We need an autonomous lunar rover prototype to drive here on Earth. Our mobility group wants to test path planning and ways of getting out of trouble on dry desert sand and rock, so it finds its own way and nobody walks beside it with a shovel. If a wheel digs in, it should get itself out. We'd build two a year for our own experiments, and I'd like the parts for each to stay around 120,000 euros.

On flat ground it has to pass over a 250 mm rock between its wheels. With one wheel standing 250 mm higher than the rest, every wheel should still touch the ground. It should climb 15° of loose sand at 0.25 m/s, turn on the spot and drive sideways. The wheels must be something you could defend for the Moon, so no air and no rubber on the ground. We want the forces and moments at every wheel logged. The cameras should sit at least 1.1 m up and be able to look around while it stands still. Leave us a place on top for 5 kg of instruments.

Parked with its wheels straight it has to fit a van space 1.4 m long, 1.1 m wide and 1.55 m high. Keep it under 100 kg without the instruments. Our chargers are 82 V. Plan on 620 W for everything on board and four hours on a charge, and let us charge it without taking it apart. Blowing dust must stay out of the electronics. Anyone nearby must be able to stop it, by hand and by radio.

The designer's answer:

I load everything at the brief's limit: 100 kg plus 5 kg of instruments is 1,030 N. With one wheel in the air, another can carry half of that, 515 N. With a friction of 0.8 it also takes 412 N sideways at the ground.

**Keeping every wheel down, and picking one up**

A passive six-wheeler follows rough ground well, but it cannot lift a wheel out of a hole. With every wheel driven and steered it needs twelve actuators and still can't. Four wheels need eight, and two more buy the lifting. So the rear wheels stand on rigid arms. The front pair hangs on a cross beam, the bogie, from a powered yaw axis and a powered roll axis at the nose.

Following the ground with the roll drive alone would cost power and depend on control all the time. I put a free pivot in line with it, ±25°, locked by two solenoid bolts. One wheel 250 mm up on the 800 mm track tilts the bogie by asin(250/800) = 18°. With the bolts in, the roll drive lifts a wheel of the lighter axle. If that axle carries half the weight, this takes 515 N × 0.4 m = 206 Nm, under the drive's 229 peak but over its 140 rated. It can do this for seconds; then the brake holds 1.5 Nm × 160 = 240 Nm. At the expected mass and balance I estimate 130 Nm to hold and 185 to break free, still to be tested. The bolts sit 74 mm from the pivot and see 206 / 0.148 = 1.4 kN each, or 2.8 kN if their play leaves one to hold alone, little for 10 mm pins.

When one front wheel pushes a rock at peak, yaw has to hold 82 / 0.17 × 0.4 = 193 Nm, also under 229.

**One actuator, ten times**

Motors in the chassis with shafts to the wheels can't follow ±100° of steering, which I need for driving sideways. Each drive therefore sits inside its wheel, and each steering axis passes through the middle of its tyre.

- Drive: 15° of sand takes 267 N of slope and about 149 N of rolling resistance, 416 N in all. If the lower pair does two thirds, a wheel needs 139 N × 0.17 m = 24 Nm.
- Steering at a standstill: 515 N × 0.8 × 43 mm = 18 Nm.

The steering fits 26 Nm rated; the drive does so only if the assumed rolling resistance and load share hold. The price aim decides the rest: one actuator design for all ten axes, so that ten sets of the same turned parts are made per rover. It has a frameless 70 mm motor, a size 25 strain-wave set, a duplex bearing, a brake and encoders for motor and output. The ratio and the motor's current limit change, and the six axes with a limited range get a hard stop on their seal ring. A ratio of 50 gives 0.7 × 50 × 0.75 = 26 Nm, and 160 in the gimbal gives 1.25 × 160 × 0.7 = 140 Nm.

Side force at the ground bends a steering output by 412 N × 0.452 m = 186 Nm. The yaw output fares worse. With one front wheel lifted and the other pushing at its grip, it bends by 206 Nm sideways and 515 N × 0.144 m + 412 N × 0.414 m = 245 Nm lengthwise, 320 Nm together. On six M6 on a 44 mm circle that is 4.8 kN on the worst screw, about half its preload. How the bearing pair stands it has to be worked out against its static rating, and then tested. By friction those screws pass about 6 × 10 kN × 0.15 × 22 mm = 198 Nm, short of the gimbal's 229, so two 6 mm dowels back them up. Housings and flanges that carry this are 7075; the motor end is 6061.

Under each steering output sits a bought six-axis sensor. Its upper flange sees 412 N × 0.438 m = 180 Nm of its 250. Below it a milled leg top and a hollow leg reach down inboard of the tyre.

**Wire wheels**

A rigid aluminium wheel would satisfy the Moon rule but pass every knock into sensor and gears. I use spring wire: two crossed plies of 120 hoops, 1.6 mm square, bent four hoops at a time and hardened to 49 HRC. The rim screws squeeze the wire's loops between disc and bead ring, and forty riveted spikes tie the plies together. I estimate 1,160 MPa in the wire on a rock under half the weight, to be tested.

**A box that keeps sand out**

At two a year nothing pays for moulds or dies. A chassis milled from solid or laid up in carbon would eat the budget, so the box is laser-cut and folded 5052, 1.9 mm thick and riveted, 546 × 572 × 198 mm. Its front corners are cut at 45° to make room for the swinging bogie. The rear arms are welded sheet boxes. Bogie, mounts and legs are milled, and grilles, caps and lamp yokes are sintered nylon. Two filtered fans blow in and two slower ones blow out; the surplus leaves by filtered louvres on the deck, so dust is pushed outwards.

Two bought packs of 17.2 Ah stand at 82 V when full. Their 20 cells in series average about 72 V, so they hold 2 × 72 V × 17.2 Ah = 2,480 Wh. Each lies under its own gasketed hatch, and both charge through a socket on the rear wall. A stop button and a radio link work one safety relay, which cuts the drives' torque and lets the brakes close.

The head rides on a 50.8 × 1.6 mm tube. About 6 kg at 2 g gives 118 N × 0.62 m = 73 Nm, or 25 MPa at the socket. Tilting a head of about 4 kg, 80 mm off its axis, takes 3 Nm of the gear unit's 5.

**Cables through turning joints**

Looms run down the 18 mm bore of each steering actuator to the leg. The front loom hangs in a 282 mm loop for yaw, over a skid plate. It then lies loose along the roll axis, where 35° is spread over 214 mm. Plug pairs in the bogie and legs let a hub, a leg or the bogie come off without pulling contacts out of their plugs.

I build the actuators first, from the output end. Then come the riveted chassis with its rear mast and electronics, the gimbal and bogie, the corners, the looms, the head and the wheels. Deck, lids and skid plate come last. In service, packs and fuses are reached through the hatches.

**Against the brief**

- Van space: met, 1.20 m long, about 0.94 m wide over the spikes, 1.38 m high at the worst head tilt.
- Mass: I budgeted 80 kg and now estimate 88 kg plus 0.9 kg of wire, or about 91 kg with the larger packs that four hours need. That is under 100, but by less than a tenth on an estimate, so it stays open until the larger packs are drawn and added up, and the rover is weighed.
- 250 mm rock: met, 300 mm under the gimbal.
- One wheel 250 mm up: met, 18° of 25°.
- 15° sand: 24 of 26 Nm, but with the sand's rolling resistance assumed at 15% of the load, so torque and grip are to be tested. Speed isn't shown: 94°/s × 170 mm = 0.28 m/s leaves only 10% for slip, and loose sand this steep usually takes more. Whether the drive motors can run faster than 780 rpm, or need a lower ratio, must be settled before release.
- Turning on the spot and sideways: met, ±100° of steering.
- Finding its own way: cameras, lidar and computer are aboard; the software is to be written and tested.
- Digging itself out: to be tested. Only the lighter axle's wheel lifts clear; a dug-in wheel on the other axle is merely unloaded.
- No air or rubber on the ground: met.
- Wheel forces: met, one sensor at each wheel.
- Cameras: met, 1.31 m level and 1.23 m at 45° down, panning ±170°.
- Instruments: met, 5 kg bolts to the channel under the deck. It takes the louvres' place, so its plate must cover or filter the ports.
- 82 V and charging in place: met.
- Four hours: missed at a steady 620 W. 2,480 / 620 = 4.0 h runs the packs flat, and with a tenth kept in reserve it is 3.6 h. I expect about 530 W while climbing, which gives 4.2 h, to be tested. For the full 620 W each pack needs a sixth string of cells beside its five, which makes 20.6 Ah: 2 × 72 × 20.6 × 0.9 / 620 = 4.3 h. At 5.4 kg a pack now, that adds roughly 2.2 kg in all, and whether the trays and hatches still fit has to be worked out.
- Dust and stopping: provided for, to be tested.
- Two a year: met, no piece needs a mould or die of its own.
- Price: not costed, so open. Bought parts, milling and sheet work must be quoted and added up against the 120,000 euros before anything is ordered. The common actuator, folded sheet and printed nylon serve it.

The joint between leg top and leg isn't good enough yet. Its four M5 see about 4.9 kN each at the worst side load, against roughly 7 kN of preload. But that load bends the joint by 195 Nm, and its 20 mm high face starts to open at 4 × 7 kN × 20 mm / 6 = 93 Nm. The leg top needs a taller end face with a second row of screws.

I accept some tight spots. The clamp disc has 1.2 mm between screw holes and bore, and the hub sleeve's tapped holes end 0.65 mm short of breaking through. Sheet edges are drawn square and could cut whoever lifts or services the rover, so the sheet drawings still need a note to have every edge deburred and rounded to 0.5 mm before painting. Thin slivers could cut too. The sun turret's screws therefore stand on a 54 mm circle, where their 7 mm driver holes leave 1.4 mm of wall at its top; on 62 mm they would break out of its sides and leave points at the corners. The plug's window in the motor housing runs 3 mm past the stator's shoulder, as one that stopped just short of it would leave a 0.2 mm lip. The front cap's hood begins within the cap's 2 mm wall; begun 1 mm inside that wall, its top would stand free as a knife edge. Beyond 30° of yaw the controller must hold roll within 28°. The lock bolts pull only when unloaded, so the roll drive first has to relieve them.

I haven't yet drawn the larger packs or the stronger leg joint into the model below, and I won't release it until both are in and the drive's speed is settled.

design.py (build123d, millimetres) builds the pieces and their assembly, and ends with product, the parts list, where each made piece names the folder of its shop programs. Its other words: bodies: what moves as one, the first standing still; joins: how the copies of a body hold; joints: a tree, each at 0 in the pose drawn; stops: copies that meet at the end of a range; couples: gears, screws, belts and cables; order: each copy with the way it comes from, and how far; show: about six seconds of the product at work; yearly: how many are made in a year; spec: the ratings, loads, sizes and flows of such a product; drives: what moves each axis; tools: tool points with their payload; unit: two parts of one bought reducer or screw; harnesses: wires and cables with their ends, holds and runs, cut to length; tolerances: datums, sizes and fits that matter, by piece. Part 1 of 6:

FILE: design.py
"""Four-wheeled lunar rover prototype: riveted chassis, powered yaw and roll gimbal, lockable bogie, four steered and driven wheels, pan-tilt head."""

from functools import cache, reduce
from math import asin, cos, degrees, hypot, radians, sin, sqrt, tan

from build123d import *


# ---- Layout: x forward, y to the left
WHEELBASE, TRACK, WHEEL_R, WHEEL_W = 860, 800, 170, 130
BELLY_Z = 420
STEER_Z = 472  # mounting face of the steering actuators
YAW_X, YAW_Z = 286, 434
CORNERS = {"front right": (1, -1), "front left": (1, 1), "rear right": (-1, -1), "rear left": (-1, 1)}
STEERED = (-9, -2, 82, 40)
PANNED, TILTED = -3, 30
# The cut corners of the chassis leave the free bogie its whole swing up to 35 degrees of yaw, however the wheels are steered.
# Beyond 30 degrees of yaw the controller keeps the roll within 28, and with the bogie free it parks the roll at 0.
STEER_RANGE, YAW_RANGE, ROLL_RANGE, PIVOT_RANGE, PAN_RANGE, TILT_UP, TILT_DOWN = 100, 35, 35, 25, 170, 30, 45
OVERRUN = 2  # from the end of a range to its hard stop

# ---- Screws, rivets and sheet
PITCH = {3: 0.5, 4: 0.7, 5: 0.8, 6: 1}
CLEARANCE = {3: 3.4, 4: 4.5, 5: 5.5, 6: 6.6}
SINK = 2.24  # ISO 10642 head, in diameters
LEAD = 0.5  # lead-in chamfer
PLAY, GRIP, SEAT = 0.04, 0.03, 0.012  # on diameter: of a pilot or bonded seat, of the smallest press fit, of a bearing's ring
FLOAT = 0.2  # end room of the second bearing on a shaft
NIP = 0.6  # left open beside a clamped bearing pair, which may be 0.5 under its width
PEG_D, SLIM_D, PEG_L = 6, 4, 14  # ISO 8734 dowels
PEG_TIGHT, PEG_SLIP, SLIM_TIGHT, SLIM_SLIP = PEG_D - GRIP, PEG_D + PLAY / 2, SLIM_D - GRIP, SLIM_D + PLAY / 2  # reamed
FOAM_T, GASKET_T, GASKET_W = 5, 3, 8  # foam seals: free, squeezed, wide
RIVET_D, RIVET_HOLE, RIVET_EDGE, CLINCH_D, STANDOFF_D = 3.2, 3.3, 12, 5.4, 4.2
THIN, SKIN, STOUT, PLATE, SLAB = 1.52, 1.9, 3.04, 4.76, 6.35
LIP = 18  # riveting flanges

# ---- Common actuator: z = 0 is its mounting face, the output points to -z, the leads to +x
FLANGE_D, FLANGE_Z, SEAL_Z, OUTPUT_Z = 104, NIP - 11, -17, -20
BARREL_D, BARREL_H = 92, 35
PILOT_D, PILOT_H, OUTPUT_D, OUTPUT_PCD = 28, 2.5, 60, 44
DUPLEX, DUPLEX_Z = (55, 72, 18), -9  # 71811 pair, back to back
SEAL_D, SEAL_W, SEAL_LIP = 68, 4, 4
CLAMP_T, SHIM_T, CUP_BOSS_D, CUP_BOSS_T, CUP_BORE = 3, 1, 45, 5, 24
CUP_PIN_HOLE = 4.06  # as the flexspline is ordered: the spigot alone centres it, and the dowels back up the screws' grip
SPLINE_D, SPLINE_PILOT, SPLINE_PCD, SPLINE_TOP, CUP_D, CUP_WALL = 85, 67, 75, 43, 63, 0.8  # size 25 strain wave set
B6806, LOWER_Z, UPPER_Z, SHOULDER_D = (30, 42, 7), 47, 81, 38  # motor bearings
RACE, BALL = 0.32, 0.5  # the inner ring's share of a bearing's section, and a ball's share of its width
MOTOR_Z, MOTOR_FLANGE, MOTOR_D, MOTOR_TOP, MOTOR_PILOT = 51.5, 55.5, 75, 90, 88
STATOR_D, STATOR_BORE, STATOR_Z, STATOR_TOP = 70, 44, 55, 73  # its iron
SHAFT_BORE, ROTOR_SEAT, HUB_SEAT, RING_SEAT = 24, 33, 28, 27
WAVE_Z, CLIP_T, CLIP_GROOVE, CLIP_GROOVE_W = 34, 1.5, 26.6, 1.6  # DIN 471 circlip under the wave generator
TUBE_D, TUBE_BORE, TUBE_Z, B6704 = 22, 18, -5, (20, 27, 4)  # the cable tube and its bearing
BRAKE_D, BRAKE_H, ENCODER_H, ENCODER_FLAT, STACK_PILOT = 62, 12, 6, 24, 42
TRACK_D, TRACK_H, TRACK_GAP, TRACK_HUB_H, GRUB_D, GRUB_L, GRUB_Z = 38.4, 1.8, 0.3, 4.5, 2, 3, 3  # the encoders' magnet rings
END_T, END_BOSS_D, END_BOSS_H, END_ROOM = 1.5, 36, 6, 0.8  # the end room lies on both sides of the tube's bearing
SEAL_PCD, CASE_PIN_SUNK = 84, 1
DOG_BORE, DOG_D, DOG_H, DOG_HALF, DOG_ANGLES = 71, 100, 6, 12, (180, 180, 225, 135, 0, 180)  # hard stops of the four steering axes, yaw and roll
RECESS_BORE, RECESS_DEPTH, RECESS_CORNER = 66, 3.5, 2.5  # the dog swings in it
KEY_W, KEY_L, KEY_DEPTH, KEY_HEIGHTS = 2, 8, 1.2, (40, 96.5)  # DIN 6885 keys of wave generator and brake disc
KEY_SEAT_W = KEY_W - 0.02  # P9, so that the keys stay in the shaft while the hubs slide on
LEAD_ANGLE, LEAD_Z, LEAD_R, LEAD_WINDOW = 55, 76.8, 31, (7.2, 18)  # the motor's socket, on its end turns
DUPLEX_TOP = DUPLEX_Z + DUPLEX[2]
ENCODER_Z = MOTOR_TOP + BRAKE_H
ACTUATOR_TOP = ENCODER_Z + 2 * ENCODER_H
TUBE_BEARING_Z = ENCODER_Z + ENCODER_H + TRACK_HUB_H + END_ROOM
TUBE_TOP = TUBE_BEARING_Z + B6704[2]
RING_D, RING_H, RING_SCREW_Z = 112, 24, 13
CAP_D, CAP_WALL, CAP_TOP, CAP_SCREW_Z = 102, 2, 143, 30
SNOUT_D, SNOUT_L, SNOUT_ROOT_D, SNOUT_ROOT_L = 22, 16, 48, 14  # of the roll cap
MOUNT_BACK, MOUNT_WEB, MOUNT_H, MOUNT_EYE = 58, 6.5, 103, 65
GUSSET_X = -50  # where the mount's slope leaves the ring
GUSSET_SLOT, GUSSET_SLOT_AT, GUSSET_DIMPLES = (18, 7, 2.5), (38, 9), ((27, 21), (46, 80))

# ---- Leg: z from the floor, +y inboard
ADAPTER_D, ADAPTER_H = 92, 14
SENSOR_D, SENSOR_H, SENSOR_FLANGE_D, SENSOR_FLANGE_T, SENSOR_BORE = 68, 42, 86, 6, 20
SENSOR_WAIST_D, SENSOR_WAIST_Z, SENSOR_BASE_D, SENSOR_BASE_H, SENSOR_PCD = 56, 22, 64, 10, 52
FOOT_D, FOOT_EDGE, FOOT_FLOOR, FOOT_LIP, FOOT_FLARE_R = 100, 2.5, 6, 1, 32
SPIGOT_H, FOOT_BUSH_H = 2, 8  # the lead's bush rises from the leg top through the foot
FOOT_RECESS_D = PILOT_D + 0.1  # the sensor's spigot and its dowel go in at once
LEG_W, LEG_T, LEG_Y, LEG_TOP_T, LEG_POCKET = 110, 22, 74, 20, 13
LEG_CABLE_Z, LEG_CABLE_D, SENSOR_LEAD_R, SENSOR_PORT_D, LEG_FLOOR, HUB_RECESS = 9, 14.5, 42, 8.5, 3, 2
HUB_R, HUB_SINK, LEG_SINK = 49.5, 4.5, 5.5  # the screws that carry the leg and the hub lie under the cover
PORT_X, PORT_W, PORT_H = 118, 50, 22
ADAPTER_Z = STEER_Z + OUTPUT_Z - ADAPTER_H
SENSOR_Z = ADAPTER_Z - SENSOR_H
LEG_TOP_Z = SENSOR_Z - FOOT_FLOOR - LEG_TOP_T
LEG_L = LEG_TOP_Z + LEG_TOP_T - WHEEL_R

# ---- Wheel: z along the axle, inboard
RIM_R, RIM_Z, WEB_Z, WEB_T, INNER_BORE = 93, 55, 44, 4, 112
BEAD_R, BEAD_RISE = 79.5, 3.4
WIRE, HOOPS, SPRING_HOOPS, HOOP_SLANT, FLANK_ANGLE, HEEL_R, TAIL_X = 1.6, 120, 4, 45, 70, 2.5, 67
SPLAY_X, SPLAY_L, SPLAY_ANGLE = 74.2, 4.2, 6  # the legs splay into each loop, whose radius is then more than the wire's diagonal
PLIES = {"Outer": (0, 110, 60, 18), "Inner": (2.5, 107, 55, 16)}  # depth under the tread; radii of crown, shoulder and flank in the hoop's plane
SPRINGS = HOOPS // SPRING_HOOPS  # of one ply
BEAD_NIP = 0.3  # the drawn wire's rounded edges take up half of it, and the bead ring springs by the rest
BEAD_GAP = round(2 * WIRE * sqrt(2) - BEAD_NIP, 2)  # the wires stand on edge between disc and bead ring
# Two rows of spikes on each side: how far along the hoop from the crown, how many pitches the hoops have slanted there, and after which pitch the first spike stands
SPIKE_ROWS, ROW_SPIKES = ((61.5, 5, 7), (106.9, 9, 1)), 10
SPIKE_D, SPIKE_TIP_D, SPIKE_H, SPIKE_COLLAR_D, SPIKE_COLLAR_T = 4.5, 1.6, 8, 7, 1.2
SPIKE_SHANK, SPIKE_GRIP, SPIKE_HEAD_D, SPIKE_HEAD_T = 3.1, 4.5, 6, 1.4
SPOKE_R, SLOT_W, SLOT_ARC, VENT_R, VENTS, VENT_D = 66, 4, 28, 46, 24, 4.5
STAR_R, STAR_T, DOME_D, DOME_H = 42, 3, 60, 7
SLEEVE_D, WAIST_D, SLEEVE_COLLAR, SPACER_D = 106, 97, 14, 10
STOPPER_D, STOPPER_Z, STOPPER_LIP_D, STOPPER_LIP_T = 24, 72, 27.6, 1.5
DRIVE_Z = -WEB_Z - OUTPUT_Z
SLEEVE_L = LEG_Y + HUB_RECESS - DRIVE_Z
SPACER_L = 2 * (WEB_Z - PLATE)

# ---- Bogie and its frame: origin on the roll axis, over the front axle
ROLL_Z = YAW_Z + OUTPUT_Z - MOUNT_BACK
BEAM_W, BEAM_H, BEAM_WALL, BEAM_FLOOR, BEAM_SLOPE, BEAM_TOP, BEAM_BOTTOM = 64, 46, 7, 6, 25, 36, -33
TIP_X, TIP_Z, TIP_NECK, TONGUE_L, TIP_BORE = 57, 10, 28, 44, 16  # the arm's centre line passes TIP_X, TIP_Z of the steering actuator
FRAME_GAP, BAR_W, BAR_H, FRAME_TOP, FRAME_BOTTOM, FRAME_DISC_D, POST_T, POST_BOSS_D = 33, 24, 12, 80, -56, 100, 14, 58
FRAME_CORNER, BAR_ROOT, BAR_SCREW_Y, POST_W, POST_SINK, PAD_W, PAD_T = 8, 2.3, 7.5, 26, 5, 20, 4
FRAME_BACK = YAW_X + MOUNT_EYE - OUTPUT_Z - WHEELBASE / 2
B6008, B6005, PIVOT_D, PIVOT_BORE, PIVOT_PORT = (40, 68, 15), (25, 47, 12), 45, 30, 22
B6008_SEAT = B6008[1] + PLAY  # bonded
POST_SLOT_L, COVER_BORE = 5, B6005[1] + 1  # the slot of the post's second dowel; the bogie's cover passes over the front bearing
MAGNET_D, MAGNET_H, MAGNET_SUNK, HOLDER_D, HOLDER_L = 6, 3, 2, 16, 10
BOW_W, BOW_PEAK, BOW_EAVE, BOW_FOOT, BOW_SCREW_Z = 20, 124, 76, 8, (18, 35)
LOCK_Y, PIN_D, PIN_STROKE, BUSH_D, BUSH_L, SOLENOID_D, SOLENOID_L, SOLENOID_NOSE = 74, 10, 8, 16, 14, 30, 52, 20
GUIDE_L, PLUNGER_D, PLUNGER_TOP, POLE_TIP_D, POLE_L = 12, 14, 26, 4, 9
BUSH_BORE, DOWEL_D, DOWEL_L, DOWEL_OUT, DOWEL_Y, GROOVE_W, GROOVE_DEPTH = 10.2, 10, 20, 5, 44, 11, 4.5
SECTOR_W, PORT_BUNG_L = 26, 5
BEAM_FRONT = BEAM_W / 2 - THIN
WING_HALF = LOCK_Y + SECTOR_W / 2

# ---- Chassis: z = 0 is its underside
HALF_W, REAR_X, SHOULDER_X, WALL_H, BULKHEAD_X = 286, -316, 90, 196, -53
NOSE_X, NOSE_T, NOSE_HALF = YAW_X - MOUNT_BACK, 7.94, 139
CHEEK_Y = HALF_W - (NOSE_X + SKIN - SHOULDER_X)  # the front corners are cut at 45 degrees
GRILLE, GRILLE_T, GRILLE_X, GRILLE_Z, GRILLE_ALONG, FILTER_T = 125, 8, -155, 79, 94, 6
FAN, FAN_T, FAN_PITCH, BLADE_PITCH = 120, 25, 105, 35  # standard 120 mm fan
HATCH = [(-276, 52), (186, 52), (186, 118), (68, 236), (-276, 236)]
LID = [(-297, 38), (213, 38), (213, 135), (81, 267), (-297, 267)]
LATCHES, LATCH_D = [(-289, 72), (-270, 249), (72, 249), (199, 82)], 7
PAN_GAP, PAN_RIM, PAN_H = 3, 30, 20  # the pan under each lid
STRIP_X, STRIP_L, STRIP_W, STRIP_BASE, STRIP_SCREW_Y, STRIP_SCREW_PITCH = -48, 248, 70, 6, 31, 78
LOUVRES, LOUVRE_PITCH, LOUVRE_H, LOUVRE_STEP, LOUVRE_R, LOUVRE_BACK_R, LOUVRE_WALL = 6, 37, 19, 8, 32, 70, 1.6
LOUVRE_PORT_D, LOUVRE_PORT_AT, STRIP_FILTER_W, STRIP_FILTER_T = 20, 23, 32, 3
GUARD_X, GUARD_END, GUARD_HALF, GUARD_DROP = 66, 196, 100, 80
SKID_PATH, SKID_HALF, SKID_TAB = ((-80, -SKIN), (-58, -SKIN), (5, -68), (184, -GUARD_DROP)), 30, 38
SPINE_X, SPINE_W, SPINE_H, SPINE_RIVET_Y = (-295, 216), 100, 22, 24  # channel under the deck
JOIST_X, JOIST_W, JOIST_H, JOIST_RIVET_Y = (-309, -56), 114, 30, 34  # channels under the packs
GROMMET_D, LEAD_PORT_D, LEAD_PORT_ALONG, BUNG_L, TIE_BASE, TIE_H = 22, 10, 235, 8, 9.5, 3.2
ANCHOR_T, ANCHOR_REACH = 1.4, 8  # screwed tie anchors: the foot, and from the tie to the screw
REAR_LOOM_D, FRONT_LOOM_D, BOGIE_LOOM_D, HEAD_LOOM_D, MAST_LOOM_D, LEAD_D = 8.5, 12, 8.5, 10.5, 5.5, 2.5
WINDOWS_Y, WINDOWS_Z = ((-264, -172), (-160, -66), (-54, 54), (66, 160), (172, 264)), ((58, 108), (118, 164))  # of the bulkhead
LOOM_X, ARM_PORT_Y, ARM_PORT_Z, MAST_PORT_Z, AERIAL_PORT_Z = -10, 250, 66, 173, 120  # cable ways
DECK_Z = WALL_H + SKIN

# ---- Rear arm: origin on the chassis corner, x out along the diagonal
ARM_L = (TRACK / 2 - HALF_W) * sqrt(2) - MOUNT_BACK
ARM_HALF, ARM_LOW, ARM_RIDGE, ARM_KNEE, ARM_HEEL, RIB_T = RING_D / 2, STEER_Z - BELLY_Z, 14, 44, 6, 14
ARM_HIGH = ARM_LOW + MOUNT_H

# ---- Electronics: length, width, height, place on the floor and sockets on top
SOCKETS = {**{f"Micro-Fit 2x{n}": (3 * n + 0.9, 6.9, 6) for n in range(2, 11)}, **{f"JST GH {n}": (1.25 * n + 1.25, 4.2, 3) for n in range(2, 8)},
           **{f"JST PA {n}": (2 * n + 2, 5.3, 4.5) for n in (4, 7)}, "JST VH 2": (7.9, 8.5, 7), "Mega-Fit 2x1": (12.7, 7.3, 11), "XT30": (10.2, 5.2, 6),
           "M5 4": (7, 7, 5), "XT60": (15.5, 7, 8), "RJ45": (11.7, 6.8, 13), "USB-C": (8.3, 2.4, 6.5), "SMA": (6.4, 6.4, 4), "M8 4": (6.6, 6.6, 7)}
PACK, PACK_X, PACK_Y, TRAY_WALL, TRAY_FLOOR, STRAP_W, STRAP_T = (190, 100, 140), -178, 112, 3, 4, 25, 1.2
HANDLE_L, HANDLE_W, HANDLE_H, HANDLE_Y = 110, 12, 30, 26
DRIVE_X, DRIVE_PITCH, HEAT_SINK = 12, 48, (84, 240)
DRIVE_SLOTS = (-3, 3, -5, 5, -2, 2, -4, 4, 1, -1)  # in the order of the actuators
BOARD, BOARD_T, BOARD_X, BOARD_POST = (220, 100), 1.6, -182, 10
BRICK, BRICK_X = (33, 40, 7.1), (-86, -47, -8)  # converter modules under the board, cooled by the floor
SHROUD = [(-108, -9), (14, -9), (14, -25), (57.5, -25), (57.5, -46), (67.5, -46), (67.5, -28), (108, -28), (108, 28), (66, 28), (66, 38), (-108, 38)]  # round the board's 82 V parts
SHROUD_H, SHROUD_T, SHROUD_WINDOWS = 19, 1.2, {"J1": (11, 18), "J3": (17, 19)}
POWER_SOCKETS = {  # place, turn and the nets of the pins
    "J1": (22, -4, 90, ["GND", "VBAT"]), "J2": (51.5, -33, 0, ["GND", "DUMP"]), "J3": (52, -12, 0, ["FEED", "VBUS"]),
    **{f"J{k + 4}": (85, y, 180 * k, [net for n in range(1, 6) for net in (f"BUS{5 * k + n}", "LOGIC")] + ["GND", "STO"] * 5) for k, y in enumerate((-35, 35))},
    "J6": (-8, -41, 0, ["+12V", "+12V", "+19V"] + ["FANS"] * 4 + ["IO", "IO", "MOTORS"] + ["GND"] * 10), "J7": (42, -33, 0, ["SAFETY", "MOTORS", "STO", "GND"]),
    "J8": (50, 44, 0, ["PRE", "CHARGE"]),
}
RAIL_X, RAIL_Y, RAIL_L, RAIL_W, RAIL_H = 125, -62, 180, 35, 7.5  # EN 60715 top-hat rail
UNITS = {
    "Servo drive": ((73, 46, 30), None, {"actuator": (24, 0, "Micro-Fit 2x8"), "supply": (-27, 0, "Micro-Fit 2x2"), "in": (5, 0, "JST GH 5"), "out": (-9, 0, "JST GH 5")}),
    "Computer": ((116, 112, 50), (122, 98), {"supply": (-44, 44, "Micro-Fit 2x2"), "bus": (-18, 42, "RJ45"), "lan": (-44, 14, "RJ45"), "imu": (-44, -14, "JST GH 5"), "sun": (-44, -40, "JST GH 4"),
                                            "lidar": (40, 30, "RJ45"), "left": (40, 2, "USB-C"), "right": (14, -12, "USB-C"), "attitude": (14, 14, "JST GH 5")}),
    "IO stack": ((100, 110, 56), (RAIL_X, -32), {"front": (-36, 28, "Micro-Fit 2x9"), "stop": (-36, -40, "JST GH 2"), "head": (36, -4, "Micro-Fit 2x10"),
                                                "pan": (10, 4, "JST GH 7"), "supply": (0, 36, "Micro-Fit 2x3"), "in": (-6, -40, "RJ45"), "out": (30, -40, "RJ45")}),
    "Sensor hub": ((100, 56, 44), (RAIL_X, -118), {"in": (30, 8, "RJ45"), "supply": (34, -17, "Micro-Fit 2x2"), "front right": (-38, 13, "M8 4"), "front left": (-16, 13, "M8 4"),
                                                  "rear right": (-38, -13, "M8 4"), "rear left": (-16, -13, "M8 4")}),
    "Router": ((100, 64, 30), (-190, -204), {"supply": (40, -14, "Micro-Fit 2x2"), "lan": (36, 14, "RJ45"), **{f"aerial {k}": (-38 + 16 * k, 14, "SMA") for k in range(4)}}),
    "Radio stop": ((44, 60, 26), (82, -196), {"aerial": (6, -18, "SMA"), "loop": (-10, 2, "Micro-Fit 2x6"), "precharge": (10, 4, "JST VH 2"), "status": (-14, 23, "JST GH 2")}),
    "Contactor": ((60, 44, 56), (-130, 198), {"poles": (12, 0, "Mega-Fit 2x1"), "coil": (-16, 0, "Micro-Fit 2x2")}),
    "Shunt regulator": ((60, 50, 40), (-104, -199), {"bus": (-8, 0, "XT30")}),
    "Pack combiner": ((64, 60, 26), (-250, 204), {"pack 1": (-22, -10, "XT60"), "pack 2": (0, -10, "XT60"), "out": (22, -10, "XT60"), "charge": (14, 18, "XT30")}),
    "Inertial unit": ((36, 36, 14), (-188, 198), {"data": (8, 0, "JST GH 5")}),
}
STOP_Y, STOP_Z, STOP_D, INLET_Z = -196, 150, 22, 110
SWITCH_W, SWITCH_L, SWITCH_NECK, SPINDLE, SPINDLE_L = 44, 42, 7, 6, 10
STUB_ALONG, STUB_Z, STUB_L, STUD_D = 28, 178, 75, 8

# ---- Front mast: z from the top of the mast box
BOX_TOP, BOX_H, BOX_HALF, BOX_FRONT, BOX_FOOT, BOX_CORNER, BOX_WINDOW = 610, 64, 58, 57, 26, 7, (88, 48)
BOX_HOLE_X, BOX_HOLE_Z, BOX_SCREW_Z, PLATE_SCREW_X = 32, -40, -13, 42
CLEAT_W, CLEAT_H, CLEAT_L = 12, 20, 96
MAST_D, MAST_WALL, MAST_L, SOCKET_D, SOCKET_H, SOCKET_FOOT = 50.8, 1.6, 416, 60, 62, 14
GEAR_D, GEAR_L, GEAR_OUT, GEAR_BORE, GEAR_PCD, MAST_TOP_T, PLUG_L = 64, 48, 8, 20, 34, 6, 18  # pan and tilt units
TILT_Z, NECK_T = 1226, 8
PAN_PORT_Z = 44  # the pan lead leaves the mast
MAST_Z = BOX_TOP + PLATE + SOCKET_FOOT
PAN_Z = MAST_Z + MAST_L + MAST_TOP_T
NECK_Z = PAN_Z + GEAR_L + GEAR_OUT
TILT_Y = (GEAR_L + GEAR_OUT) / 2

# ---- Head: origin on the tilt axis
HEAD_W, HEAD_HALF, HEAD_LOW, HEAD_H, HEAD_BULGE, HEAD_RIDGE = 480, 80, 35, 92, 16, 50
EYE_Y, EYE_W, EYE_H, LIDAR_W, HEAD_FAN, HEAD_VENT_R, HEAD_PORT_Y = 100, 54, 58, 96, 60, 20, -70
CAMERA_BAR, OPTIC_L = (-34, 70), 66  # the bar's rear and front edge
HEAD_LIP, FACE_FOAM_T, FACE_GAP = 14, 1, 0.7  # the seats of the rear and the front seal
LAMP_X, LAMP_Y, LAMP_Z = 98, 135, -86  # the lamps' pivots; yoke and lamp are drawn about them
LAMP, LAMP_CORNER, LAMP_BOSS_D, FIN_PITCH, FIN_DEPTH, REFLECTOR_D = (28, 56, 52), 12, 16, 7, 10, 22
YOKE_W, YOKE_WALL, YOKE_H, YOKE_SHOULDER, YOKE_EYE_R, YOKE_TOP, YOKE_SLOT = 76, 6, 72, 14, 20, (-24, 10), (32, 14, 40)
STEM_W, STEM_ROOT, STEM_TIP, HANGER, HANGER_W, HANGER_T, HANGER_SCREW_X = 22, (-52, -22), (-18, 4), (-72, -22), 46, 6, (-64, -36)
KNOB_D, KNOB_T, KNOB_SHANK = 24, 5, 12  # DIN 653 M6
HEAD_HIGH = HEAD_LOW + HEAD_H
BENCH_Z = HEAD_LOW + THIN + PLATE
EYE_Z = HEAD_LOW + HEAD_H / 2
HOOD_PATH = [(HEAD_HALF, HEAD_LOW), (HEAD_HALF, HEAD_HIGH), (-HEAD_HALF, HEAD_HIGH), (-HEAD_HALF - HEAD_BULGE, HEAD_LOW + HEAD_RIDGE), (-HEAD_HALF, HEAD_LOW)]

# ---- Rear mast: z from the floor
POLE, POLE_WALL, POLE_Z, POLE_TOP, LATTICE_Z, LATTICE_PITCH, LATTICE_BAYS = 45, 2, 470, 838, 610, 38, 3
COLLAR, COLLAR_Z, COLLAR_TOP = 56, 728, 850
CROSSBAR, CROSSBAR_L, CROSSBAR_Z, GPS_Y, GPS_D, GPS_H, GROUND_D = 25, 840, 760, 370, 60, 20, 100
AERIAL_HALF, AERIAL_DROP, WHIP_STUB, WHIP_L, WHIP_KNEE, WHIP_TURNS = 98, 13, 34, 250, 60, (-80, 8)
TURRET_BASE, TURRET_TOP, TURRET_H, SUN_D, SUN_H, COLUMN_D, COLUMN_H, SUN_STUD = 92, 48, 58, 44, 16, 38, 116, 12
SUN_STUD_L, SUN_SCREW_Y, SUN_FLANGE, ZENITH_STUD_L, ZENITH_NUT, TURRET_ROOF = 8, 17, 6, 14, (17, 4), 8
CROSSBAR_HOLES, CROSSBAR_HOLE_D = range(90, 291, 50), 11
POLE_X = REAR_X - POLE / 2
CROSSBAR_X = -(COLLAR + CROSSBAR) / 2
CROSSBAR_GRIP = 2 * POLE_WALL + (COLLAR - POLE) / 2

X, Y, Z = Vector(1, 0, 0), Vector(0, 1, 0), Vector(0, 0, 1)
BOTH = (-1, 1)
UP, DOWN = (Align.CENTER, Align.CENTER, Align.MIN), (Align.CENTER, Align.CENTER, Align.MAX)
FLIP = Rot(180, 0, 0)


# ======== Places of screws and rivets: each lies under the head, its z pointing away from the work
def polar(r, angle, z=0):
    return Vector(r * cos(radians(angle)), r * sin(radians(angle)), z)


def facing(way, *points):
    return [Plane(origin=p, z_dir=way).location for p in points]


def circle(count, r, z, start=0, way=Z):
    return facing(way, *[polar(r, start + 360 * k / count, z) for k in range(count)])


def radial(angles, r, z):
    return [facing(polar(1, a), polar(r, a, z))[0] for a in angles]


def sunk(places, depth):
    return [p * Pos(0, 0, -depth) for p in places]


def within(frames, places):
    return [f * p for f in frames for p in places]


def seen_from(frame, places):
    return within([frame.inverse()], places)


def on_cheek(side, along, z, inset=0):
    """A point on a cut front corner of the chassis."""
    return Vector(SHOULDER_X + (along - inset) / sqrt(2), side * (HALF_W - (along + inset) / sqrt(2)), z)


def cheek_way(side):
    return Vector(1, side, 0).normalized()


def on_slope(along, above):
    """A point of the arm tip, measured down the bogie arm's centre line."""
    a = radians(BEAM_SLOPE)
    return TIP_X + along * cos(a) + above * sin(a), TIP_Z - along * sin(a) + above * cos(a)


def on_beam(along, above):
    """The same point as y, z of the bogie's left arm."""
    x, z = on_slope(along, above)
    return TRACK / 2 - x, STEER_Z - ROLL_Z + z


def on_arm(side, along, above=0, x=0):
    y, z = on_beam(along, above)
    return Vector(x, side * y, z)


def beam_root(above, z):
    y0, z0 = on_beam(0, above)
    return y0 - (z0 - z) / tan(radians(BEAM_SLOPE)), z


def on_wall(side, along, z):
    """A point on a rear arm's riveting flange, measured from the chassis corner."""
    return Vector((SKIN - along) / sqrt(2), side * (SKIN + along) / sqrt(2), z)


# Frames
HULL = Pos(0, 0, BELLY_Z)
BOGIE = Pos(WHEELBASE / 2, 0, ROLL_Z)
AXES = [Pos(x * WHEELBASE / 2, y * TRACK / 2, 0) for x, y in CORNERS.values()]
LEGS = [axis * Rot(0, 0, angle + 90 + 90 * y) for axis, angle, (x, y) in zip(AXES, STEERED, CORNERS.values())]
AXLE = Plane(origin=(0, 0, WHEEL_R), x_dir=Z, z_dir=Y).location
WHEELS = within(LEGS, [AXLE])
STEERS = [axis * Pos(0, 0, STEER_Z) * Rot(0, 0, angle) for axis, angle in zip(AXES, (90, -90, 45, -45))]
DRIVES = within(WHEELS, [Pos(0, 0, DRIVE_Z)])
YAW = Pos(YAW_X, 0, YAW_Z) * Rot(0, 0, 180)
ROLL = Plane(origin=(YAW_X + MOUNT_EYE, 0, ROLL_Z), x_dir=Z, z_dir=-X).location
CASES = [*STEERS, *DRIVES, YAW, ROLL]
OUTPUTS = [*within(LEGS, [Pos(0, 0, STEER_Z)]), *DRIVES, YAW, ROLL]
MOUNTS = [*STEERS[2:], YAW, ROLL]
LIMITED = (0, 1, 2, 3, 8, 9)  # the actuators that have a cap, dowels and a hard stop
CAPPED = [CASES[k] for k in LIMITED]
DOGS = [case * Rot(0, 0, angle) for case, angle in zip(CAPPED, DOG_ANGLES)]
ARMS = [Pos(REAR_X, s * HALF_W, 0) * Rot(0, 0, s * 135) for s in BOTH]
VENT_FRAMES = [Plane(origin=p, x_dir=Z, z_dir=way).location for s in BOTH
               for p, way in (((GRILLE_X, s * HALF_W, GRILLE_Z), Y * s), (on_cheek(s, GRILLE_ALONG, GRILLE_Z), cheek_way(s)))]
STRIPS = [Pos(STRIP_X, 0, DECK_Z) * Rot(0, 0, a) for a in (0, 180)]
JOISTS = [Pos(0, s * PACK_Y, SKIN) for s in BOTH]
PACKS = within(JOISTS, [Pos(PACK_X, 0, SKIN)])
HEAT_SINKS = [Pos(DRIVE_X, s * 3 * DRIVE_PITCH, SKIN) for s in BOTH]
SERVOS = [Pos(DRIVE_X, k * DRIVE_PITCH, SKIN + PLATE) for k in DRIVE_SLOTS]
ON_RAIL, ON_PANEL = ("IO stack", "Sensor hub"), ("Stop button", "Charge socket")
ON_FLOOR = ("Computer", "Router", "Radio stop", "Contactor", "Shunt regulator", "Pack combiner", "Inertial unit")
UNIT_AT = {name: Pos(*UNITS[name][1], SKIN + RAIL_H * (name in ON_RAIL)) for name in ON_RAIL + ON_FLOOR}
POWER = Pos(BOARD_X, 0, BOARD_POST)
MAST = Pos(YAW_X, 0, BOX_TOP)
PAN = Pos(YAW_X, 0, PAN_Z)
NECK = Pos(YAW_X, 0, NECK_Z) * Rot(0, 0, PANNED)
TILT = Plane(origin=(0, TILT_Y, TILT_Z - NECK_Z), x_dir=X, z_dir=-Y).location  # on the neck
HEAD = NECK * Pos(0, 0, TILT_Z - NECK_Z) * Rot(0, TILTED, 0)
TILT_OUT = Plane(origin=(0, TILT_Y, 0), x_dir=X, z_dir=-Y).location  # on the head
EYES = [Pos(HEAD_HALF - THIN - FACE_GAP, y, BENCH_Z) for y in (-EYE_Y, EYE_Y, 0)]
HEAD_IMU = Pos(-14, 40, BENCH_Z)
LAMPS = [Pos(LAMP_X, s * LAMP_Y, LAMP_Z) for s in BOTH]
HEAD_VENT = Plane(origin=(-6, -HEAD_W / 2, EYE_Z - 4), x_dir=X, z_dir=-Y).location
HEAD_FILTERS = sunk([HEAD_VENT], SLAB + FILTER_T) + sunk([HEAD_VENT], HEAD_W - SLAB)
HOOD_BACK = Plane(origin=(HOOD_PATH[3][0], 0, HOOD_PATH[3][1]), x_dir=(HEAD_BULGE, 0, HEAD_H - HEAD_RIDGE), z_dir=(HEAD_H - HEAD_RIDGE, 0, -HEAD_BULGE))  # x up from the ridge, z inward
HEAD_PORT = facing(Vector(-HEAD_RIDGE, 0, -HEAD_BULGE), (-HEAD_HALF - HEAD_BULGE / 2, HEAD_PORT_Y, HEAD_LOW + HEAD_RIDGE / 2))[0]
LAMP_PORTS = facing(-Z, *[(CAMERA_BAR[0] - 10, s * LAMP_Y, HEAD_LOW) for s in BOTH])
PAN_PORT = radial([180], MAST_D / 2, -PAN_PORT_Z)[0]
MAST_PORT = facing(X, (NOSE_X, 0, MAST_PORT_Z))[0]
CROSSBAR_PORTS = facing(X, *[(-COLLAR / 2, s * CROSSBAR_HOLES[-2], CROSSBAR_Z) for s in BOTH])
AFT = Pos(POLE_X, 0, 0)
TURRET = Pos(0, 0, COLLAR_TOP + STOUT)
SUN_FACES = [Rot(0, 0, a) * Plane(origin=((TURRET_BASE + TURRET_TOP) / 4, 0, TURRET_H / 2), x_dir=((TURRET_TOP - TURRET_BASE) / 2, 0, TURRET_H),
                                  z_dir=(TURRET_H, 0, (TURRET_BASE - TURRET_TOP) / 2)).location for a in range(0, 360, 90)]
WHIPS = [Pos(0, s * AERIAL_HALF, COLLAR_TOP - AERIAL_DROP) * Rot(0, turn, 0) * Plane(origin=(0, 0, 0), x_dir=Z, z_dir=Y * s).location for s, turn in zip(BOTH, WHIP_TURNS)]
PUCKS = [Pos(CROSSBAR_X, s * GPS_Y, CROSSBAR_Z + CROSSBAR / 2) * Rot(0, 0, 90 + 90 * s) for s in BOTH]
STUB = Plane(origin=on_cheek(-1, STUB_ALONG, STUB_Z), x_dir=Z, z_dir=cheek_way(-1)).location
STOP, SWITCH, INLET = facing(-X, (REAR_X, STOP_Y, STOP_Z), (REAR_X, -STOP_Y, STOP_Z), (REAR_X, -STOP_Y, INLET_Z))
GROMMETS = [*facing(-X, *[(REAR_X, s * ARM_PORT_Y, ARM_PORT_Z) for s in BOTH]), *facing(-Z, (LOOM_X, 0, 0))]
AERIAL_PORT = facing(X, (REAR_X + SKIN, 0, AERIAL_PORT_Z))[0]
LEAD_PORT = facing(X, on_arm(-1, LEAD_PORT_ALONG, x=BEAM_W / 2))[0]
PIVOT_BUNGS, NECK_BUNG = [BOGIE * facing(Y * s, (0, s * PIVOT_BORE / 2, 0))[0] for s in BOTH], NECK * Pos(0, 0, NECK_T - BUNG_L)
SNOUT_BUNG = ROLL * Pos(0, 0, CAP_TOP + SNOUT_L - BUNG_L)
SENSOR_PORT = Pos(polar(SENSOR_LEAD_R, 210, LEG_TOP_T))

# Sockets of the bought units, each in its unit's frame
PLUGS = {
    "Stator": (Rot(0, 0, LEAD_ANGLE) * Pos(LEAD_R, 0, LEAD_Z) * Rot(0, 90, 0), "JST PA 7"),
    "Brake": (radial([28], BRAKE_D / 2, MOTOR_TOP + 7)[0], "JST GH 2"), "Encoder head": (Pos(ENCODER_FLAT, 0, ENCODER_Z + ENCODER_H) * Rot(0, 90, 0), "JST GH 7"),
    "Force sensor": (radial([320], SENSOR_WAIST_D / 2 + LEAD, SENSOR_WAIST_Z)[0], "M5 4"), "Lock solenoid": (Pos(SOLENOID_D / 2, 0, BEAM_FLOOR + SOLENOID_L - 5) * Rot(0, 90, 0), "JST PA 4"),
    "Pivot encoder": (facing(-Y, (FRAME_GAP + POST_T + 7, -24, 0))[0], "JST GH 7"), "Head gearmotor": (radial([180], GEAR_D / 2, 16)[0], "JST GH 7"),
    "Fan": (facing(-Z, (FAN / 2 - 8, FAN / 2 - 20, -SKIN - FAN_T))[0], "JST GH 2"), "Lamp": (facing(-X, (-LAMP[0] / 2, 0, 14))[0], "JST GH 2"),
    "Camera": (Pos(-OPTIC_L, 0, EYE_Z - BENCH_Z) * Rot(0, -90, 0), "USB-C"), "Lidar": (Pos(-OPTIC_L, 0, EYE_Z - BENCH_Z) * Rot(0, -90, 0), "RJ45"),
    "Lidar supply": (Pos(-OPTIC_L, -26, 20) * Rot(0, -90, 0), "JST GH 2"), "Sun sensor": (facing(-Z, (0, 0, -SUN_STUD_L))[0], "JST GH 4"),
    "GNSS antenna": (facing(Y, (0, GPS_D / 2, THIN + 5.5))[0], "SMA"), "Rod antenna": (facing(-Z, (0, 0, -10))[0], "SMA"),
    "Battery pack": (Pos(18 - PACK[0] / 2, 18 - PACK[1] / 2, TRAY_FLOOR + PACK[2]), "XT60"), "Zenith sensor": (radial([245], COLUMN_D / 2, COLUMN_H - 36)[0], "JST GH 4"),
}


def lying(point, along, normal):
    return Plane(origin=point, x_dir=along, z_dir=normal).location


# Self-adhesive tie mounts: the copy that each sticks to, and its place, with x along the loom
TIES = {
    **{f"{name} {k + 1}": ("Bogie beam-1", BOGIE * lying(on_arm(s, along, side * (BEAM_H / 2 - BEAM_WALL)), on_arm(s, 0) - on_arm(s, 1), on_arm(s, 0) - on_arm(s, 0, side)))
       for k, s in enumerate(BOTH) for name, along, side in (("beam", 248, 1), ("tip", 110, -1))},
    **{f"{name} {k + 1}": (f"Leg-{k + 1}", WHEELS[k] * lying((PORT_X + x, 0, LEG_Y + LEG_FLOOR), -X, Z)) for k in range(4) for name, x in (("leg", 46), ("ankle", -46))},
    **{f"lane {s}": ("Floor-1", HULL * lying((-180, s * 248, SKIN), X, Z)) for s in BOTH},
    **{f"top {y}": ("Bulkhead-1", HULL * lying((BULKHEAD_X, y, WALL_H - 12), Y, X)) for y in (-190, -80, 80, 190)},
    **{f"tail {y}": ("Rear wall-1", HULL * lying((REAR_X + SKIN, y, AERIAL_PORT_Z - 20), Y, X)) for y in (-90, 90)},
    **{f"packs {y}": ("Rear wall-1", HULL * lying((REAR_X + SKIN, y, AERIAL_PORT_Z + 22), Y, X)) for y in (-90, 30, 124)},
    **{f"switch {y}": ("Rear wall-1", HULL * lying((REAR_X + SKIN, y, 46), Y, X)) for y in (40, 130)},
    "deck": ("Deck beam-1", HULL * lying((-163, 10, WALL_H - SKIN), X, -Z)),
    "yaw": ("Nose plate-1", HULL * lying((NOSE_X - NOSE_T, 42, YAW_Z + MOUNT_EYE - BELLY_Z), Y, -X)),
    "pan": ("Nose plate-1", HULL * lying((NOSE_X - NOSE_T, -24, MAST_PORT_Z - 48), Z, -X)),
}
# Where a loom twists, its tie anchor is screwed on
MOTOR_ANCHOR, LEG_ANCHOR = lying((MOTOR_D / 2, 0, (UPPER_Z + MOTOR_TOP) / 2 - ANCHOR_REACH), Z, X), lying((0, 32, LEG_POCKET), Y, -Z)
NOSE_ANCHOR, ANCHOR_SCREW = lying((NOSE_X - NOSE_T, 0, MAST_PORT_Z - 48), Z, -X), [Pos(ANCHOR_REACH, 0, ANCHOR_T)]
ANCHORS = {
    **{f"cap {k + 1}": (f"Motor housing-{k + 1}", CASES[k] * MOTOR_ANCHOR) for k in LIMITED},
    **{f"leg top {k + 1}": (f"Leg top-{k + 1}", LEGS[k] * Pos(0, 0, LEG_TOP_Z) * LEG_ANCHOR) for k in range(4)},
    "head": ("Nose plate-1", HULL * NOSE_ANCHOR),
}

# Actuator
SEAL_SCREWS = circle(8, SEAL_PCD / 2, SEAL_Z, 22.5, -Z)
OUTPUT_HOLES = circle(6, OUTPUT_PCD / 2, OUTPUT_Z, 0, -Z)
OUTPUT_DOWELS = circle(2, OUTPUT_PCD / 2, OUTPUT_Z, 90, -Z)
CASE_PINS, CASE_PIN_HOLES = circle(4, SEAL_PCD / 2, FLANGE_Z, 45, -Z), circle(8, SEAL_PCD / 2, FLANGE_Z, 0, -Z)
CASE_PIN_OUT = FLANGE_Z - SEAL_Z - CASE_PIN_SUNK
CUP_SCREWS = circle(10, 16, DUPLEX_TOP + CLAMP_T + CUP_BOSS_T, 18)
CUP_DOWELS = circle(2, 19, DUPLEX_TOP)
SPLINE_SCREWS = circle(16, SPLINE_PCD / 2, LOWER_Z, 11.25)
MOTOR_SCREWS = circle(4, 41, MOTOR_FLANGE, 45)
KEYS = [lying((HUB_SEAT / 2 - KEY_DEPTH, 0, z), Z, X) for z in KEY_HEIGHTS]
GRUBS = [radial([0], seat / 2 + GRUB_L, z + GRUB_Z)[0] for seat, z in ((RING_SEAT - PLAY, ENCODER_Z), (B6704[0] + SEAT, ENCODER_Z + ENCODER_H))]
BRAKE_SCREWS = circle(3, 27, ACTUATOR_TOP + END_T, 60)
RING_SCREWS = radial(range(90, 271, 30), RING_D / 2 - 0.3, RING_SCREW_Z)
SLEEVE_SCREWS = radial(range(0, 360, 60), SLEEVE_D / 2 - 0.3, RING_SCREW_Z)
SLEEVE_PORT = radial([LEAD_ANGLE], SLEEVE_D / 2, STOPPER_Z)
CAP_SCREWS = radial((90, 270), CAP_D / 2 - 0.3, CAP_SCREW_Z)
MOUNT_FACE = Plane(origin=(MOUNT_BACK, 0, MOUNT_EYE), x_dir=Z, z_dir=-X).location
MOUNT_SCREWS = within([MOUNT_FACE], circle(6, OUTPUT_PCD / 2, MOUNT_WEB))
MOUNT_DOWELS = within([MOUNT_FACE], circle(2, OUTPUT_PCD / 2, 0, 90))
GUSSET_SIDES = {s: Plane(origin=(0, s * RING_D / 2, 0), x_dir=X, z_dir=Y * s) for s in BOTH}
# Leg and wheel
ADAPTER_SCREWS = circle(6, OUTPUT_PCD / 2, ADAPTER_H / 2, 0, -Z)
SENSOR_SCREWS = circle(6, 38.5, -SENSOR_FLANGE_T, 0, -Z)
SENSOR_DOWEL = Pos(polar(SENSOR_PCD / 2, 30))
LEG_TOP_SCREWS = circle(6, SENSOR_PCD / 2, LEG_POCKET, 0, -Z)
POCKET_SCREWS = facing(-Z, *[(s * (LEG_W / 2 - 4), y, -THIN) for s in BOTH for y in (4 - LEG_W / 2, LEG_Y - 9)])
LEG_SCREWS = facing(Z, *[(LEG_L - LEG_TOP_T / 2, y, LEG_Y + LEG_T - LEG_SINK) for y in (-44, -22, 22, 44)])
LEG_DOWELS = facing(Z, *[(LEG_L - LEG_TOP_T / 2, s * 33, LEG_Y) for s in BOTH])
HUB_SCREWS = circle(6, HUB_R, LEG_Y + LEG_T - HUB_SINK, 30)
LEG_COVER_SCREWS = within([Pos(0, 0, LEG_Y + LEG_T + THIN)], facing(Z, *[polar(HUB_R, a) for a in range(105, 256, 30)], *[(x, s * (LEG_W / 2 - 3.5), 0) for s in BOTH for x in (45, 120, 195)]))
WHEEL_SCREWS = circle(6, OUTPUT_PCD / 2, WEB_Z + WEB_T)
RIM_SCREWS = circle(6, SPOKE_R, WEB_Z + WEB_T, 30)
STAR_SCREWS = circle(3, 36, WEB_Z + WEB_T + STAR_T)

# Bogie
SLOPE_UP = Vector(sin(radians(BEAM_SLOPE)), 0, cos(radians(BEAM_SLOPE)))
TIP_SCREWS = [facing(SLOPE_UP * s, (x, y, z))[0] for s in BOTH for x, z in [on_slope(TIP_NECK + TONGUE_L / 2, s * BEAM_H / 2)] for y in (-17, 17)]
FRAME_SCREWS = seen_from(BOGIE, within([ROLL], sunk(OUTPUT_HOLES, -9)))
BAR_HEIGHTS = (FRAME_BOTTOM + BAR_H / 2, FRAME_TOP - BAR_H / 2)
POST_SCREWS = facing(X, *[(FRAME_GAP + POST_T - POST_SINK, s * BAR_SCREW_Y, z) for z in BAR_HEIGHTS for s in BOTH])
POST_DOWELS = facing(X, *[(FRAME_GAP, 0, z) for z in BAR_HEIGHTS])
PIVOT_ENCODER_SCREWS = facing(X, *[(FRAME_GAP + POST_T + 3, 0, s * 35) for s in BOTH])
COVER_SCREWS = facing(X, *[(BEAM_W / 2, s * y, z) for s in BOTH for along in (38, 150, 262) for k in BOTH for y, z in [on_beam(along, k * (BEAM_H - BEAM_WALL) / 2)]])
BEAM_SCREWS = [p for s in BOTH for p in facing(on_arm(s, 0, 1) - on_arm(s, 0), *[on_arm(s, along, BEAM_H / 2, 20) for along in (130, 180, 230)])]
LOCKS = [lying((-BEAM_W / 2, s * LOCK_Y, 0), Y * -s, X) for s in BOTH]
DOWELS = facing(X, *[(-FRAME_GAP, s * DOWEL_Y, 0) for s in BOTH])
BOW = Pos((FRAME_BACK - FRAME_GAP) / 2, 0, 0) * Rot(0, 0, 90)
BOW_SCREWS = [p for s in BOTH for p in facing(X * s, *[(s * (WING_HALF + PLATE), 0, z) for z in BOW_SCREW_Z])]
# Chassis
SIDE_PITCHES, CHEEK_PITCHES, REAR_PITCHES = range(-210, 71, 56), (26, 94, 156), range(-175, 176, 70)
SIDE_RIVETS = {s: facing(Y * s, *[(x, s * HALF_W, RIVET_EDGE) for x in SIDE_PITCHES]) + facing(cheek_way(s), *[on_cheek(s, a, RIVET_EDGE) for a in CHEEK_PITCHES]) for s in BOTH}
SEAM_RIVETS = {s: facing(Y * s, *[(REAR_X + RIVET_EDGE, s * HALF_W, z) for z in (30, 76, 122, 176)]) for s in BOTH}
WEB_RIVETS = {s: facing(Y * s, *[(BULKHEAD_X - RIVET_EDGE, s * HALF_W, z) for z in range(31, 179, 21)]) for s in BOTH}
REAR_RIVETS = facing(-X, *[(REAR_X, y, RIVET_EDGE) for y in REAR_PITCHES])
EAVE_RIVETS = {s: facing(Z, *[(x, s * (HALF_W - RIVET_EDGE), DECK_Z) for x in range(-290, 61, 50)], *[on_cheek(s, a, DECK_Z, RIVET_EDGE) for a in CHEEK_PITCHES]) for s in BOTH}
TAIL_RIVETS = facing(Z, *[(REAR_X + RIVET_EDGE, y, DECK_Z) for y in range(-245, 246, 70)])
GUARD_RIVETS = facing(-Z, *[(x, s * 80, -SKIN) for x in (GUARD_X - 6, GUARD_END - 8) for s in BOTH])
SKID_RIVETS = facing(-Z, *[(SKID_PATH[0][0] + 9, s * 16, -SKIN) for s in BOTH]) + [p for s in BOTH for p in facing(Y * s, *[(SKID_PATH[-1][0] - x, s * GUARD_HALF, 26 - GUARD_DROP) for x in (9, 29)])]
SILL_RIVETS = facing(-Z, *[(BULKHEAD_X + RIVET_EDGE - 1, y, 0) for y in range(-245, 246, 70)])
JOIST_RIVETS = facing(-Z, *[(x, s * JOIST_RIVET_Y, -SKIN) for s in BOTH for x in (JOIST_X[0] + 9, PACK_X - 70, PACK_X, PACK_X + 70, JOIST_X[1] - 9)])
SPINE_RIVETS = facing(Z, *[(x, s * SPINE_RIVET_Y, DECK_Z) for s in BOTH for x in range(-275, 181, 65)])
WALL_SCREWS = {s: facing(Y * s, *[(x, s * HALF_W, 150) for x in range(-241, -90, 50)]) for s in BOTH}
ARM_FOOT, ARM_CREST = ARM_HALF * sqrt(2) - SKIN, ARM_RIDGE * sqrt(2) - SKIN
ARM_RIVETS = [p for s in BOTH for p in facing(cheek_way(s), on_wall(s, ARM_FOOT + 11, 28),
                                              *[on_wall(s, ARM_FOOT + 10 + (ARM_CREST - ARM_FOOT) * f, ARM_KNEE + 5 + (ARM_HIGH - ARM_KNEE) * f) for f in (0.16, 0.39, 0.62, 0.85)])]
HEEL_RIVETS = facing(-Z, (-34, 0, -SKIN), (-62, -28, -SKIN), (-62, 28, -SKIN))
RIB_SCREWS = [p for s in BOTH for p in facing(Y * s, *[(ARM_L - RIB_T / 2, s * ARM_HALF, ARM_LOW + z) for z in (12, 34, 56, 78)]) + facing(Z, (ARM_L - RIB_T / 2, s * 30, ARM_HIGH))]
SOLE_SCREWS = facing(-Z, *[(ARM_L - RIB_T / 2, s * 34, ARM_LOW - SKIN) for s in BOTH])
NOSE_SCREWS = {s: facing(X, *[(NOSE_X + SKIN, s * (NOSE_HALF - 8), z) for z in range(23, 174, 50)]) for s in BOTH}
CHIN_SCREWS = facing(-Z, *[(NOSE_X - NOSE_T / 2, y, 0) for y in (-115, -75, 75, 115)])
BROW_SCREWS = facing(Z, *[(NOSE_X - NOSE_T / 2, y, DECK_Z) for y in (-115, -40, 40, 115)])
FAN_SCREWS = circle(4, FAN_PITCH / sqrt(2), GRILLE_T, 45)
LID_SCREWS = facing(Z, *[(x, s * y, DECK_Z + GASKET_T + THIN) for s in BOTH for x, y in LATCHES])
STRIP_SCREWS = facing(Z, *[(STRIP_L / 2 + (k - 1.5) * STRIP_SCREW_PITCH, s * STRIP_SCREW_Y, STRIP_BASE) for k in range(4) for s in BOTH])
LOUVRE_PORTS = facing(Z, *[(k * LOUVRE_PITCH + LOUVRE_PORT_AT, 0, 0) for k in range(LOUVRES)])
TRAY_SCREWS = facing(-Z, *[(s * (PACK[0] / 2 + TRAY_WALL + 3), k * 24, -2 * SKIN) for s in BOTH for k in BOTH])
SERVO_SCREWS = facing(-Z, (-14, -16, -SKIN - PLATE), (14, 16, -SKIN - PLATE))
UNIT_SCREWS = {name: facing(-Z, *[(s * (UNITS[name][0][0] / 2 - 6), s * (UNITS[name][0][1] / 2 - 6), -SKIN) for s in BOTH]) for name in ON_FLOOR}
RAIL_RIVETS = facing(-Z, *[(RAIL_X, RAIL_Y + s * 62, 0) for s in BOTH])
BOARD_SCREWS = facing(Z, *[(x * (BOARD[0] / 2 - 5), s * (BOARD[1] / 2 - 5), BOARD_T) for x in (-1, -0.33, 0.33, 1) for s in BOTH])
# Masts and head
BOX_SCREWS = facing(X, *[(-MOUNT_BACK + STOUT, s * (BOX_HALF + 15), z) for s in BOTH for z in (-12, -33, -54)])
CLEATS = [Rot(0, 0, a) * Pos(0, BOX_HALF - STOUT, 0) for a in (0, 180)]
CLEAT_SIDE = facing(Y, *[(s * BOX_HOLE_X, STOUT, BOX_SCREW_Z) for s in BOTH])
CLEAT_TOP = facing(Z, *[(s * PLATE_SCREW_X, -CLEAT_W / 2, PLATE) for s in BOTH])
SOCKET_SCREWS = circle(4, 22, 0, 45, -Z)
PLUG_SCREWS = radial((0, 90, 180, 270), MAST_D / 2, -MAST_TOP_T - 10)
GEAR_BACK, GEAR_FRONT = circle(4, GEAR_PCD / 2, 0, 45, -Z), circle(4, GEAR_PCD / 2, GEAR_L + GEAR_OUT, 45)
BENCH_SCREWS = facing(-Z, *[(x, -TILT_Y - y, HEAD_LOW - SLAB) for x in (-20, 20) for y in (28, 46)])
EYE_SCREWS = facing(-Z, (-20, 0, -THIN - PLATE), (-56, 0, -THIN - PLATE))
HEAD_END_Y = (HEAD_W - SLAB) / 2
HOOD_SCREWS = {s: facing(Z, *[(x, s * HEAD_END_Y, HEAD_HIGH) for x in (-66, 66)]) + facing(X, (HEAD_HALF, s * HEAD_END_Y, HEAD_LOW + 20)) for s in BOTH}
JAW_SCREWS = {s: facing(-Z, *[(x, s * HEAD_END_Y, HEAD_LOW) for x in (-58, 58)]) for s in BOTH}
HEAD_FAN_SCREWS = circle(4, 25 * sqrt(2), 3, 45)
HANGER_SCREWS = facing(-Z, *[(x, s * (HANGER_W + STEM_W) / 4, HEAD_LOW - LAMP_Z - HANGER_T) for x in HANGER_SCREW_X for s in BOTH])
LAMP_KNOBS = [facing(Y * s, (0, s * YOKE_W / 2, 0))[0] for s in BOTH]
POLE_BOLTS = facing(-X, *[(POLE / 2 - POLE_WALL, 0, z) for z in (490, 588)])
CROSSBAR_BOLTS = facing(X, *[(POLE_WALL - POLE / 2, s * 15, CROSSBAR_Z) for s in BOTH])
PUCK_SCREWS = facing(-Z, *[(0, s * 16, -POLE_WALL) for s in BOTH])
TURRET_SCREWS = circle(4, 27, 3, 45)
SUN_SCREWS = facing(Z, *[(0, s * SUN_SCREW_Y, SUN_FLANGE) for s in BOTH])


# ======== Features; each works on the part that is being built
def outline(points, plane=Plane.XY, radius=0):
    with BuildSketch(plane) as sketch:
        with BuildLine():
            Polyline(*points, close=True)
        make_face()
        if radius:
            fillet(sketch.vertices(), radius)
    return sketch.sketch


def prism(points, plane, depth, radius=0, mode=Mode.ADD):
    extrude(outline(points, plane, radius), amount=depth, dir=plane.z_dir, mode=mode)


def oblong(x0, x1, y0, y1):
    return [(x0, y0), (x1, y0), (x1, y1), (x0, y1)]


def centred(length, width):
    return oblong(-length / 2, length / 2, -width / 2, width / 2)


def octagon(length, width, corner):
    a, b = length / 2, width / 2
    return [(a, corner - b), (a, b - corner), (a - corner, b), (corner - a, b), (-a, b - corner), (-a, corner - b), (corner - a, -b), (a - corner, -b)]


def shrunk(points, by):
    """A convex outline with every side moved inward."""
    corners = [Vector(p) for p in points]
    sides = [[(other - p).normalized() for other in (corners[k - 1], corners[(k + 1) % len(corners)])] for k, p in enumerate(corners)]
    return [tuple(p + (u + v) * by / u.cross(v).length)[:2] for p, (u, v) in zip(corners, sides)]


def sector(place, bore, outside, half, corner=0):
    """Part of a ring, so many degrees to each side of the place's x."""
    with BuildSketch(Plane(place)) as sketch:
        with BuildLine():
            for d in (bore, outside):
                CenterArc((0, 0), d / 2, -half, 2 * half)
            for s in BOTH:
                Line(polar(bore / 2, s * half), polar(outside / 2, s * half))
        make_face()
        if corner:
            fillet(sketch.vertices().sort_by_distance((0, 0, 0))[:2], corner)
    return sketch.sketch


def turned(*profile, axis=Axis.Z):
    """Revolves corners given as (diameter, height); a third number chamfers that corner."""
    corners, points = [Vector(p[0] / 2, p[1]) for p in profile], []
    for k, (corner, given) in enumerate(zip(corners, profile)):
        beside = corners[k - 1], corners[(k + 1) % len(corners)]
        points += [corner + (other - corner).normalized() * given[2] for other in beside] if len(given) > 2 else [corner]
    across = Y if axis == Axis.X else X
    revolve(outline(points, Plane(origin=(0, 0, 0), x_dir=across, z_dir=across.cross(axis.direction))), axis)


def sleeve(bore, outside, z0, z1):
    turned((bore, z0), (outside, z0), (outside, z1), (bore, z1))


def drilled(places, d, depth):
    with Locations(*sunk(places, depth / 2)):
        Hole(d / 2, depth / 2)


def cleared(places, m, depth):
    drilled(places, CLEARANCE[m], depth)


def blind(places, d, depth, point=140):
    """A hole that ends in a drill's point."""
    drilled(places, d, depth)
    with Locations(*sunk(places, depth)):
        Cone(0, d / 2, d / 2 / tan(radians(point / 2)), align=DOWN, mode=Mode.SUBTRACT)


def tapped(places, m, depth):
    blind(places, m - PITCH[m], depth + 2.5 * PITCH[m])
    drilled(places, m, depth)


def countersunk(places, m, depth, below=0):
    cleared(places, m, depth)
    with Locations(*sunk(places, -below)):
        Cone(m / 2, m * SINK / 2 + below, m * (SINK - 1) / 2 + below, align=DOWN, mode=Mode.SUBTRACT)
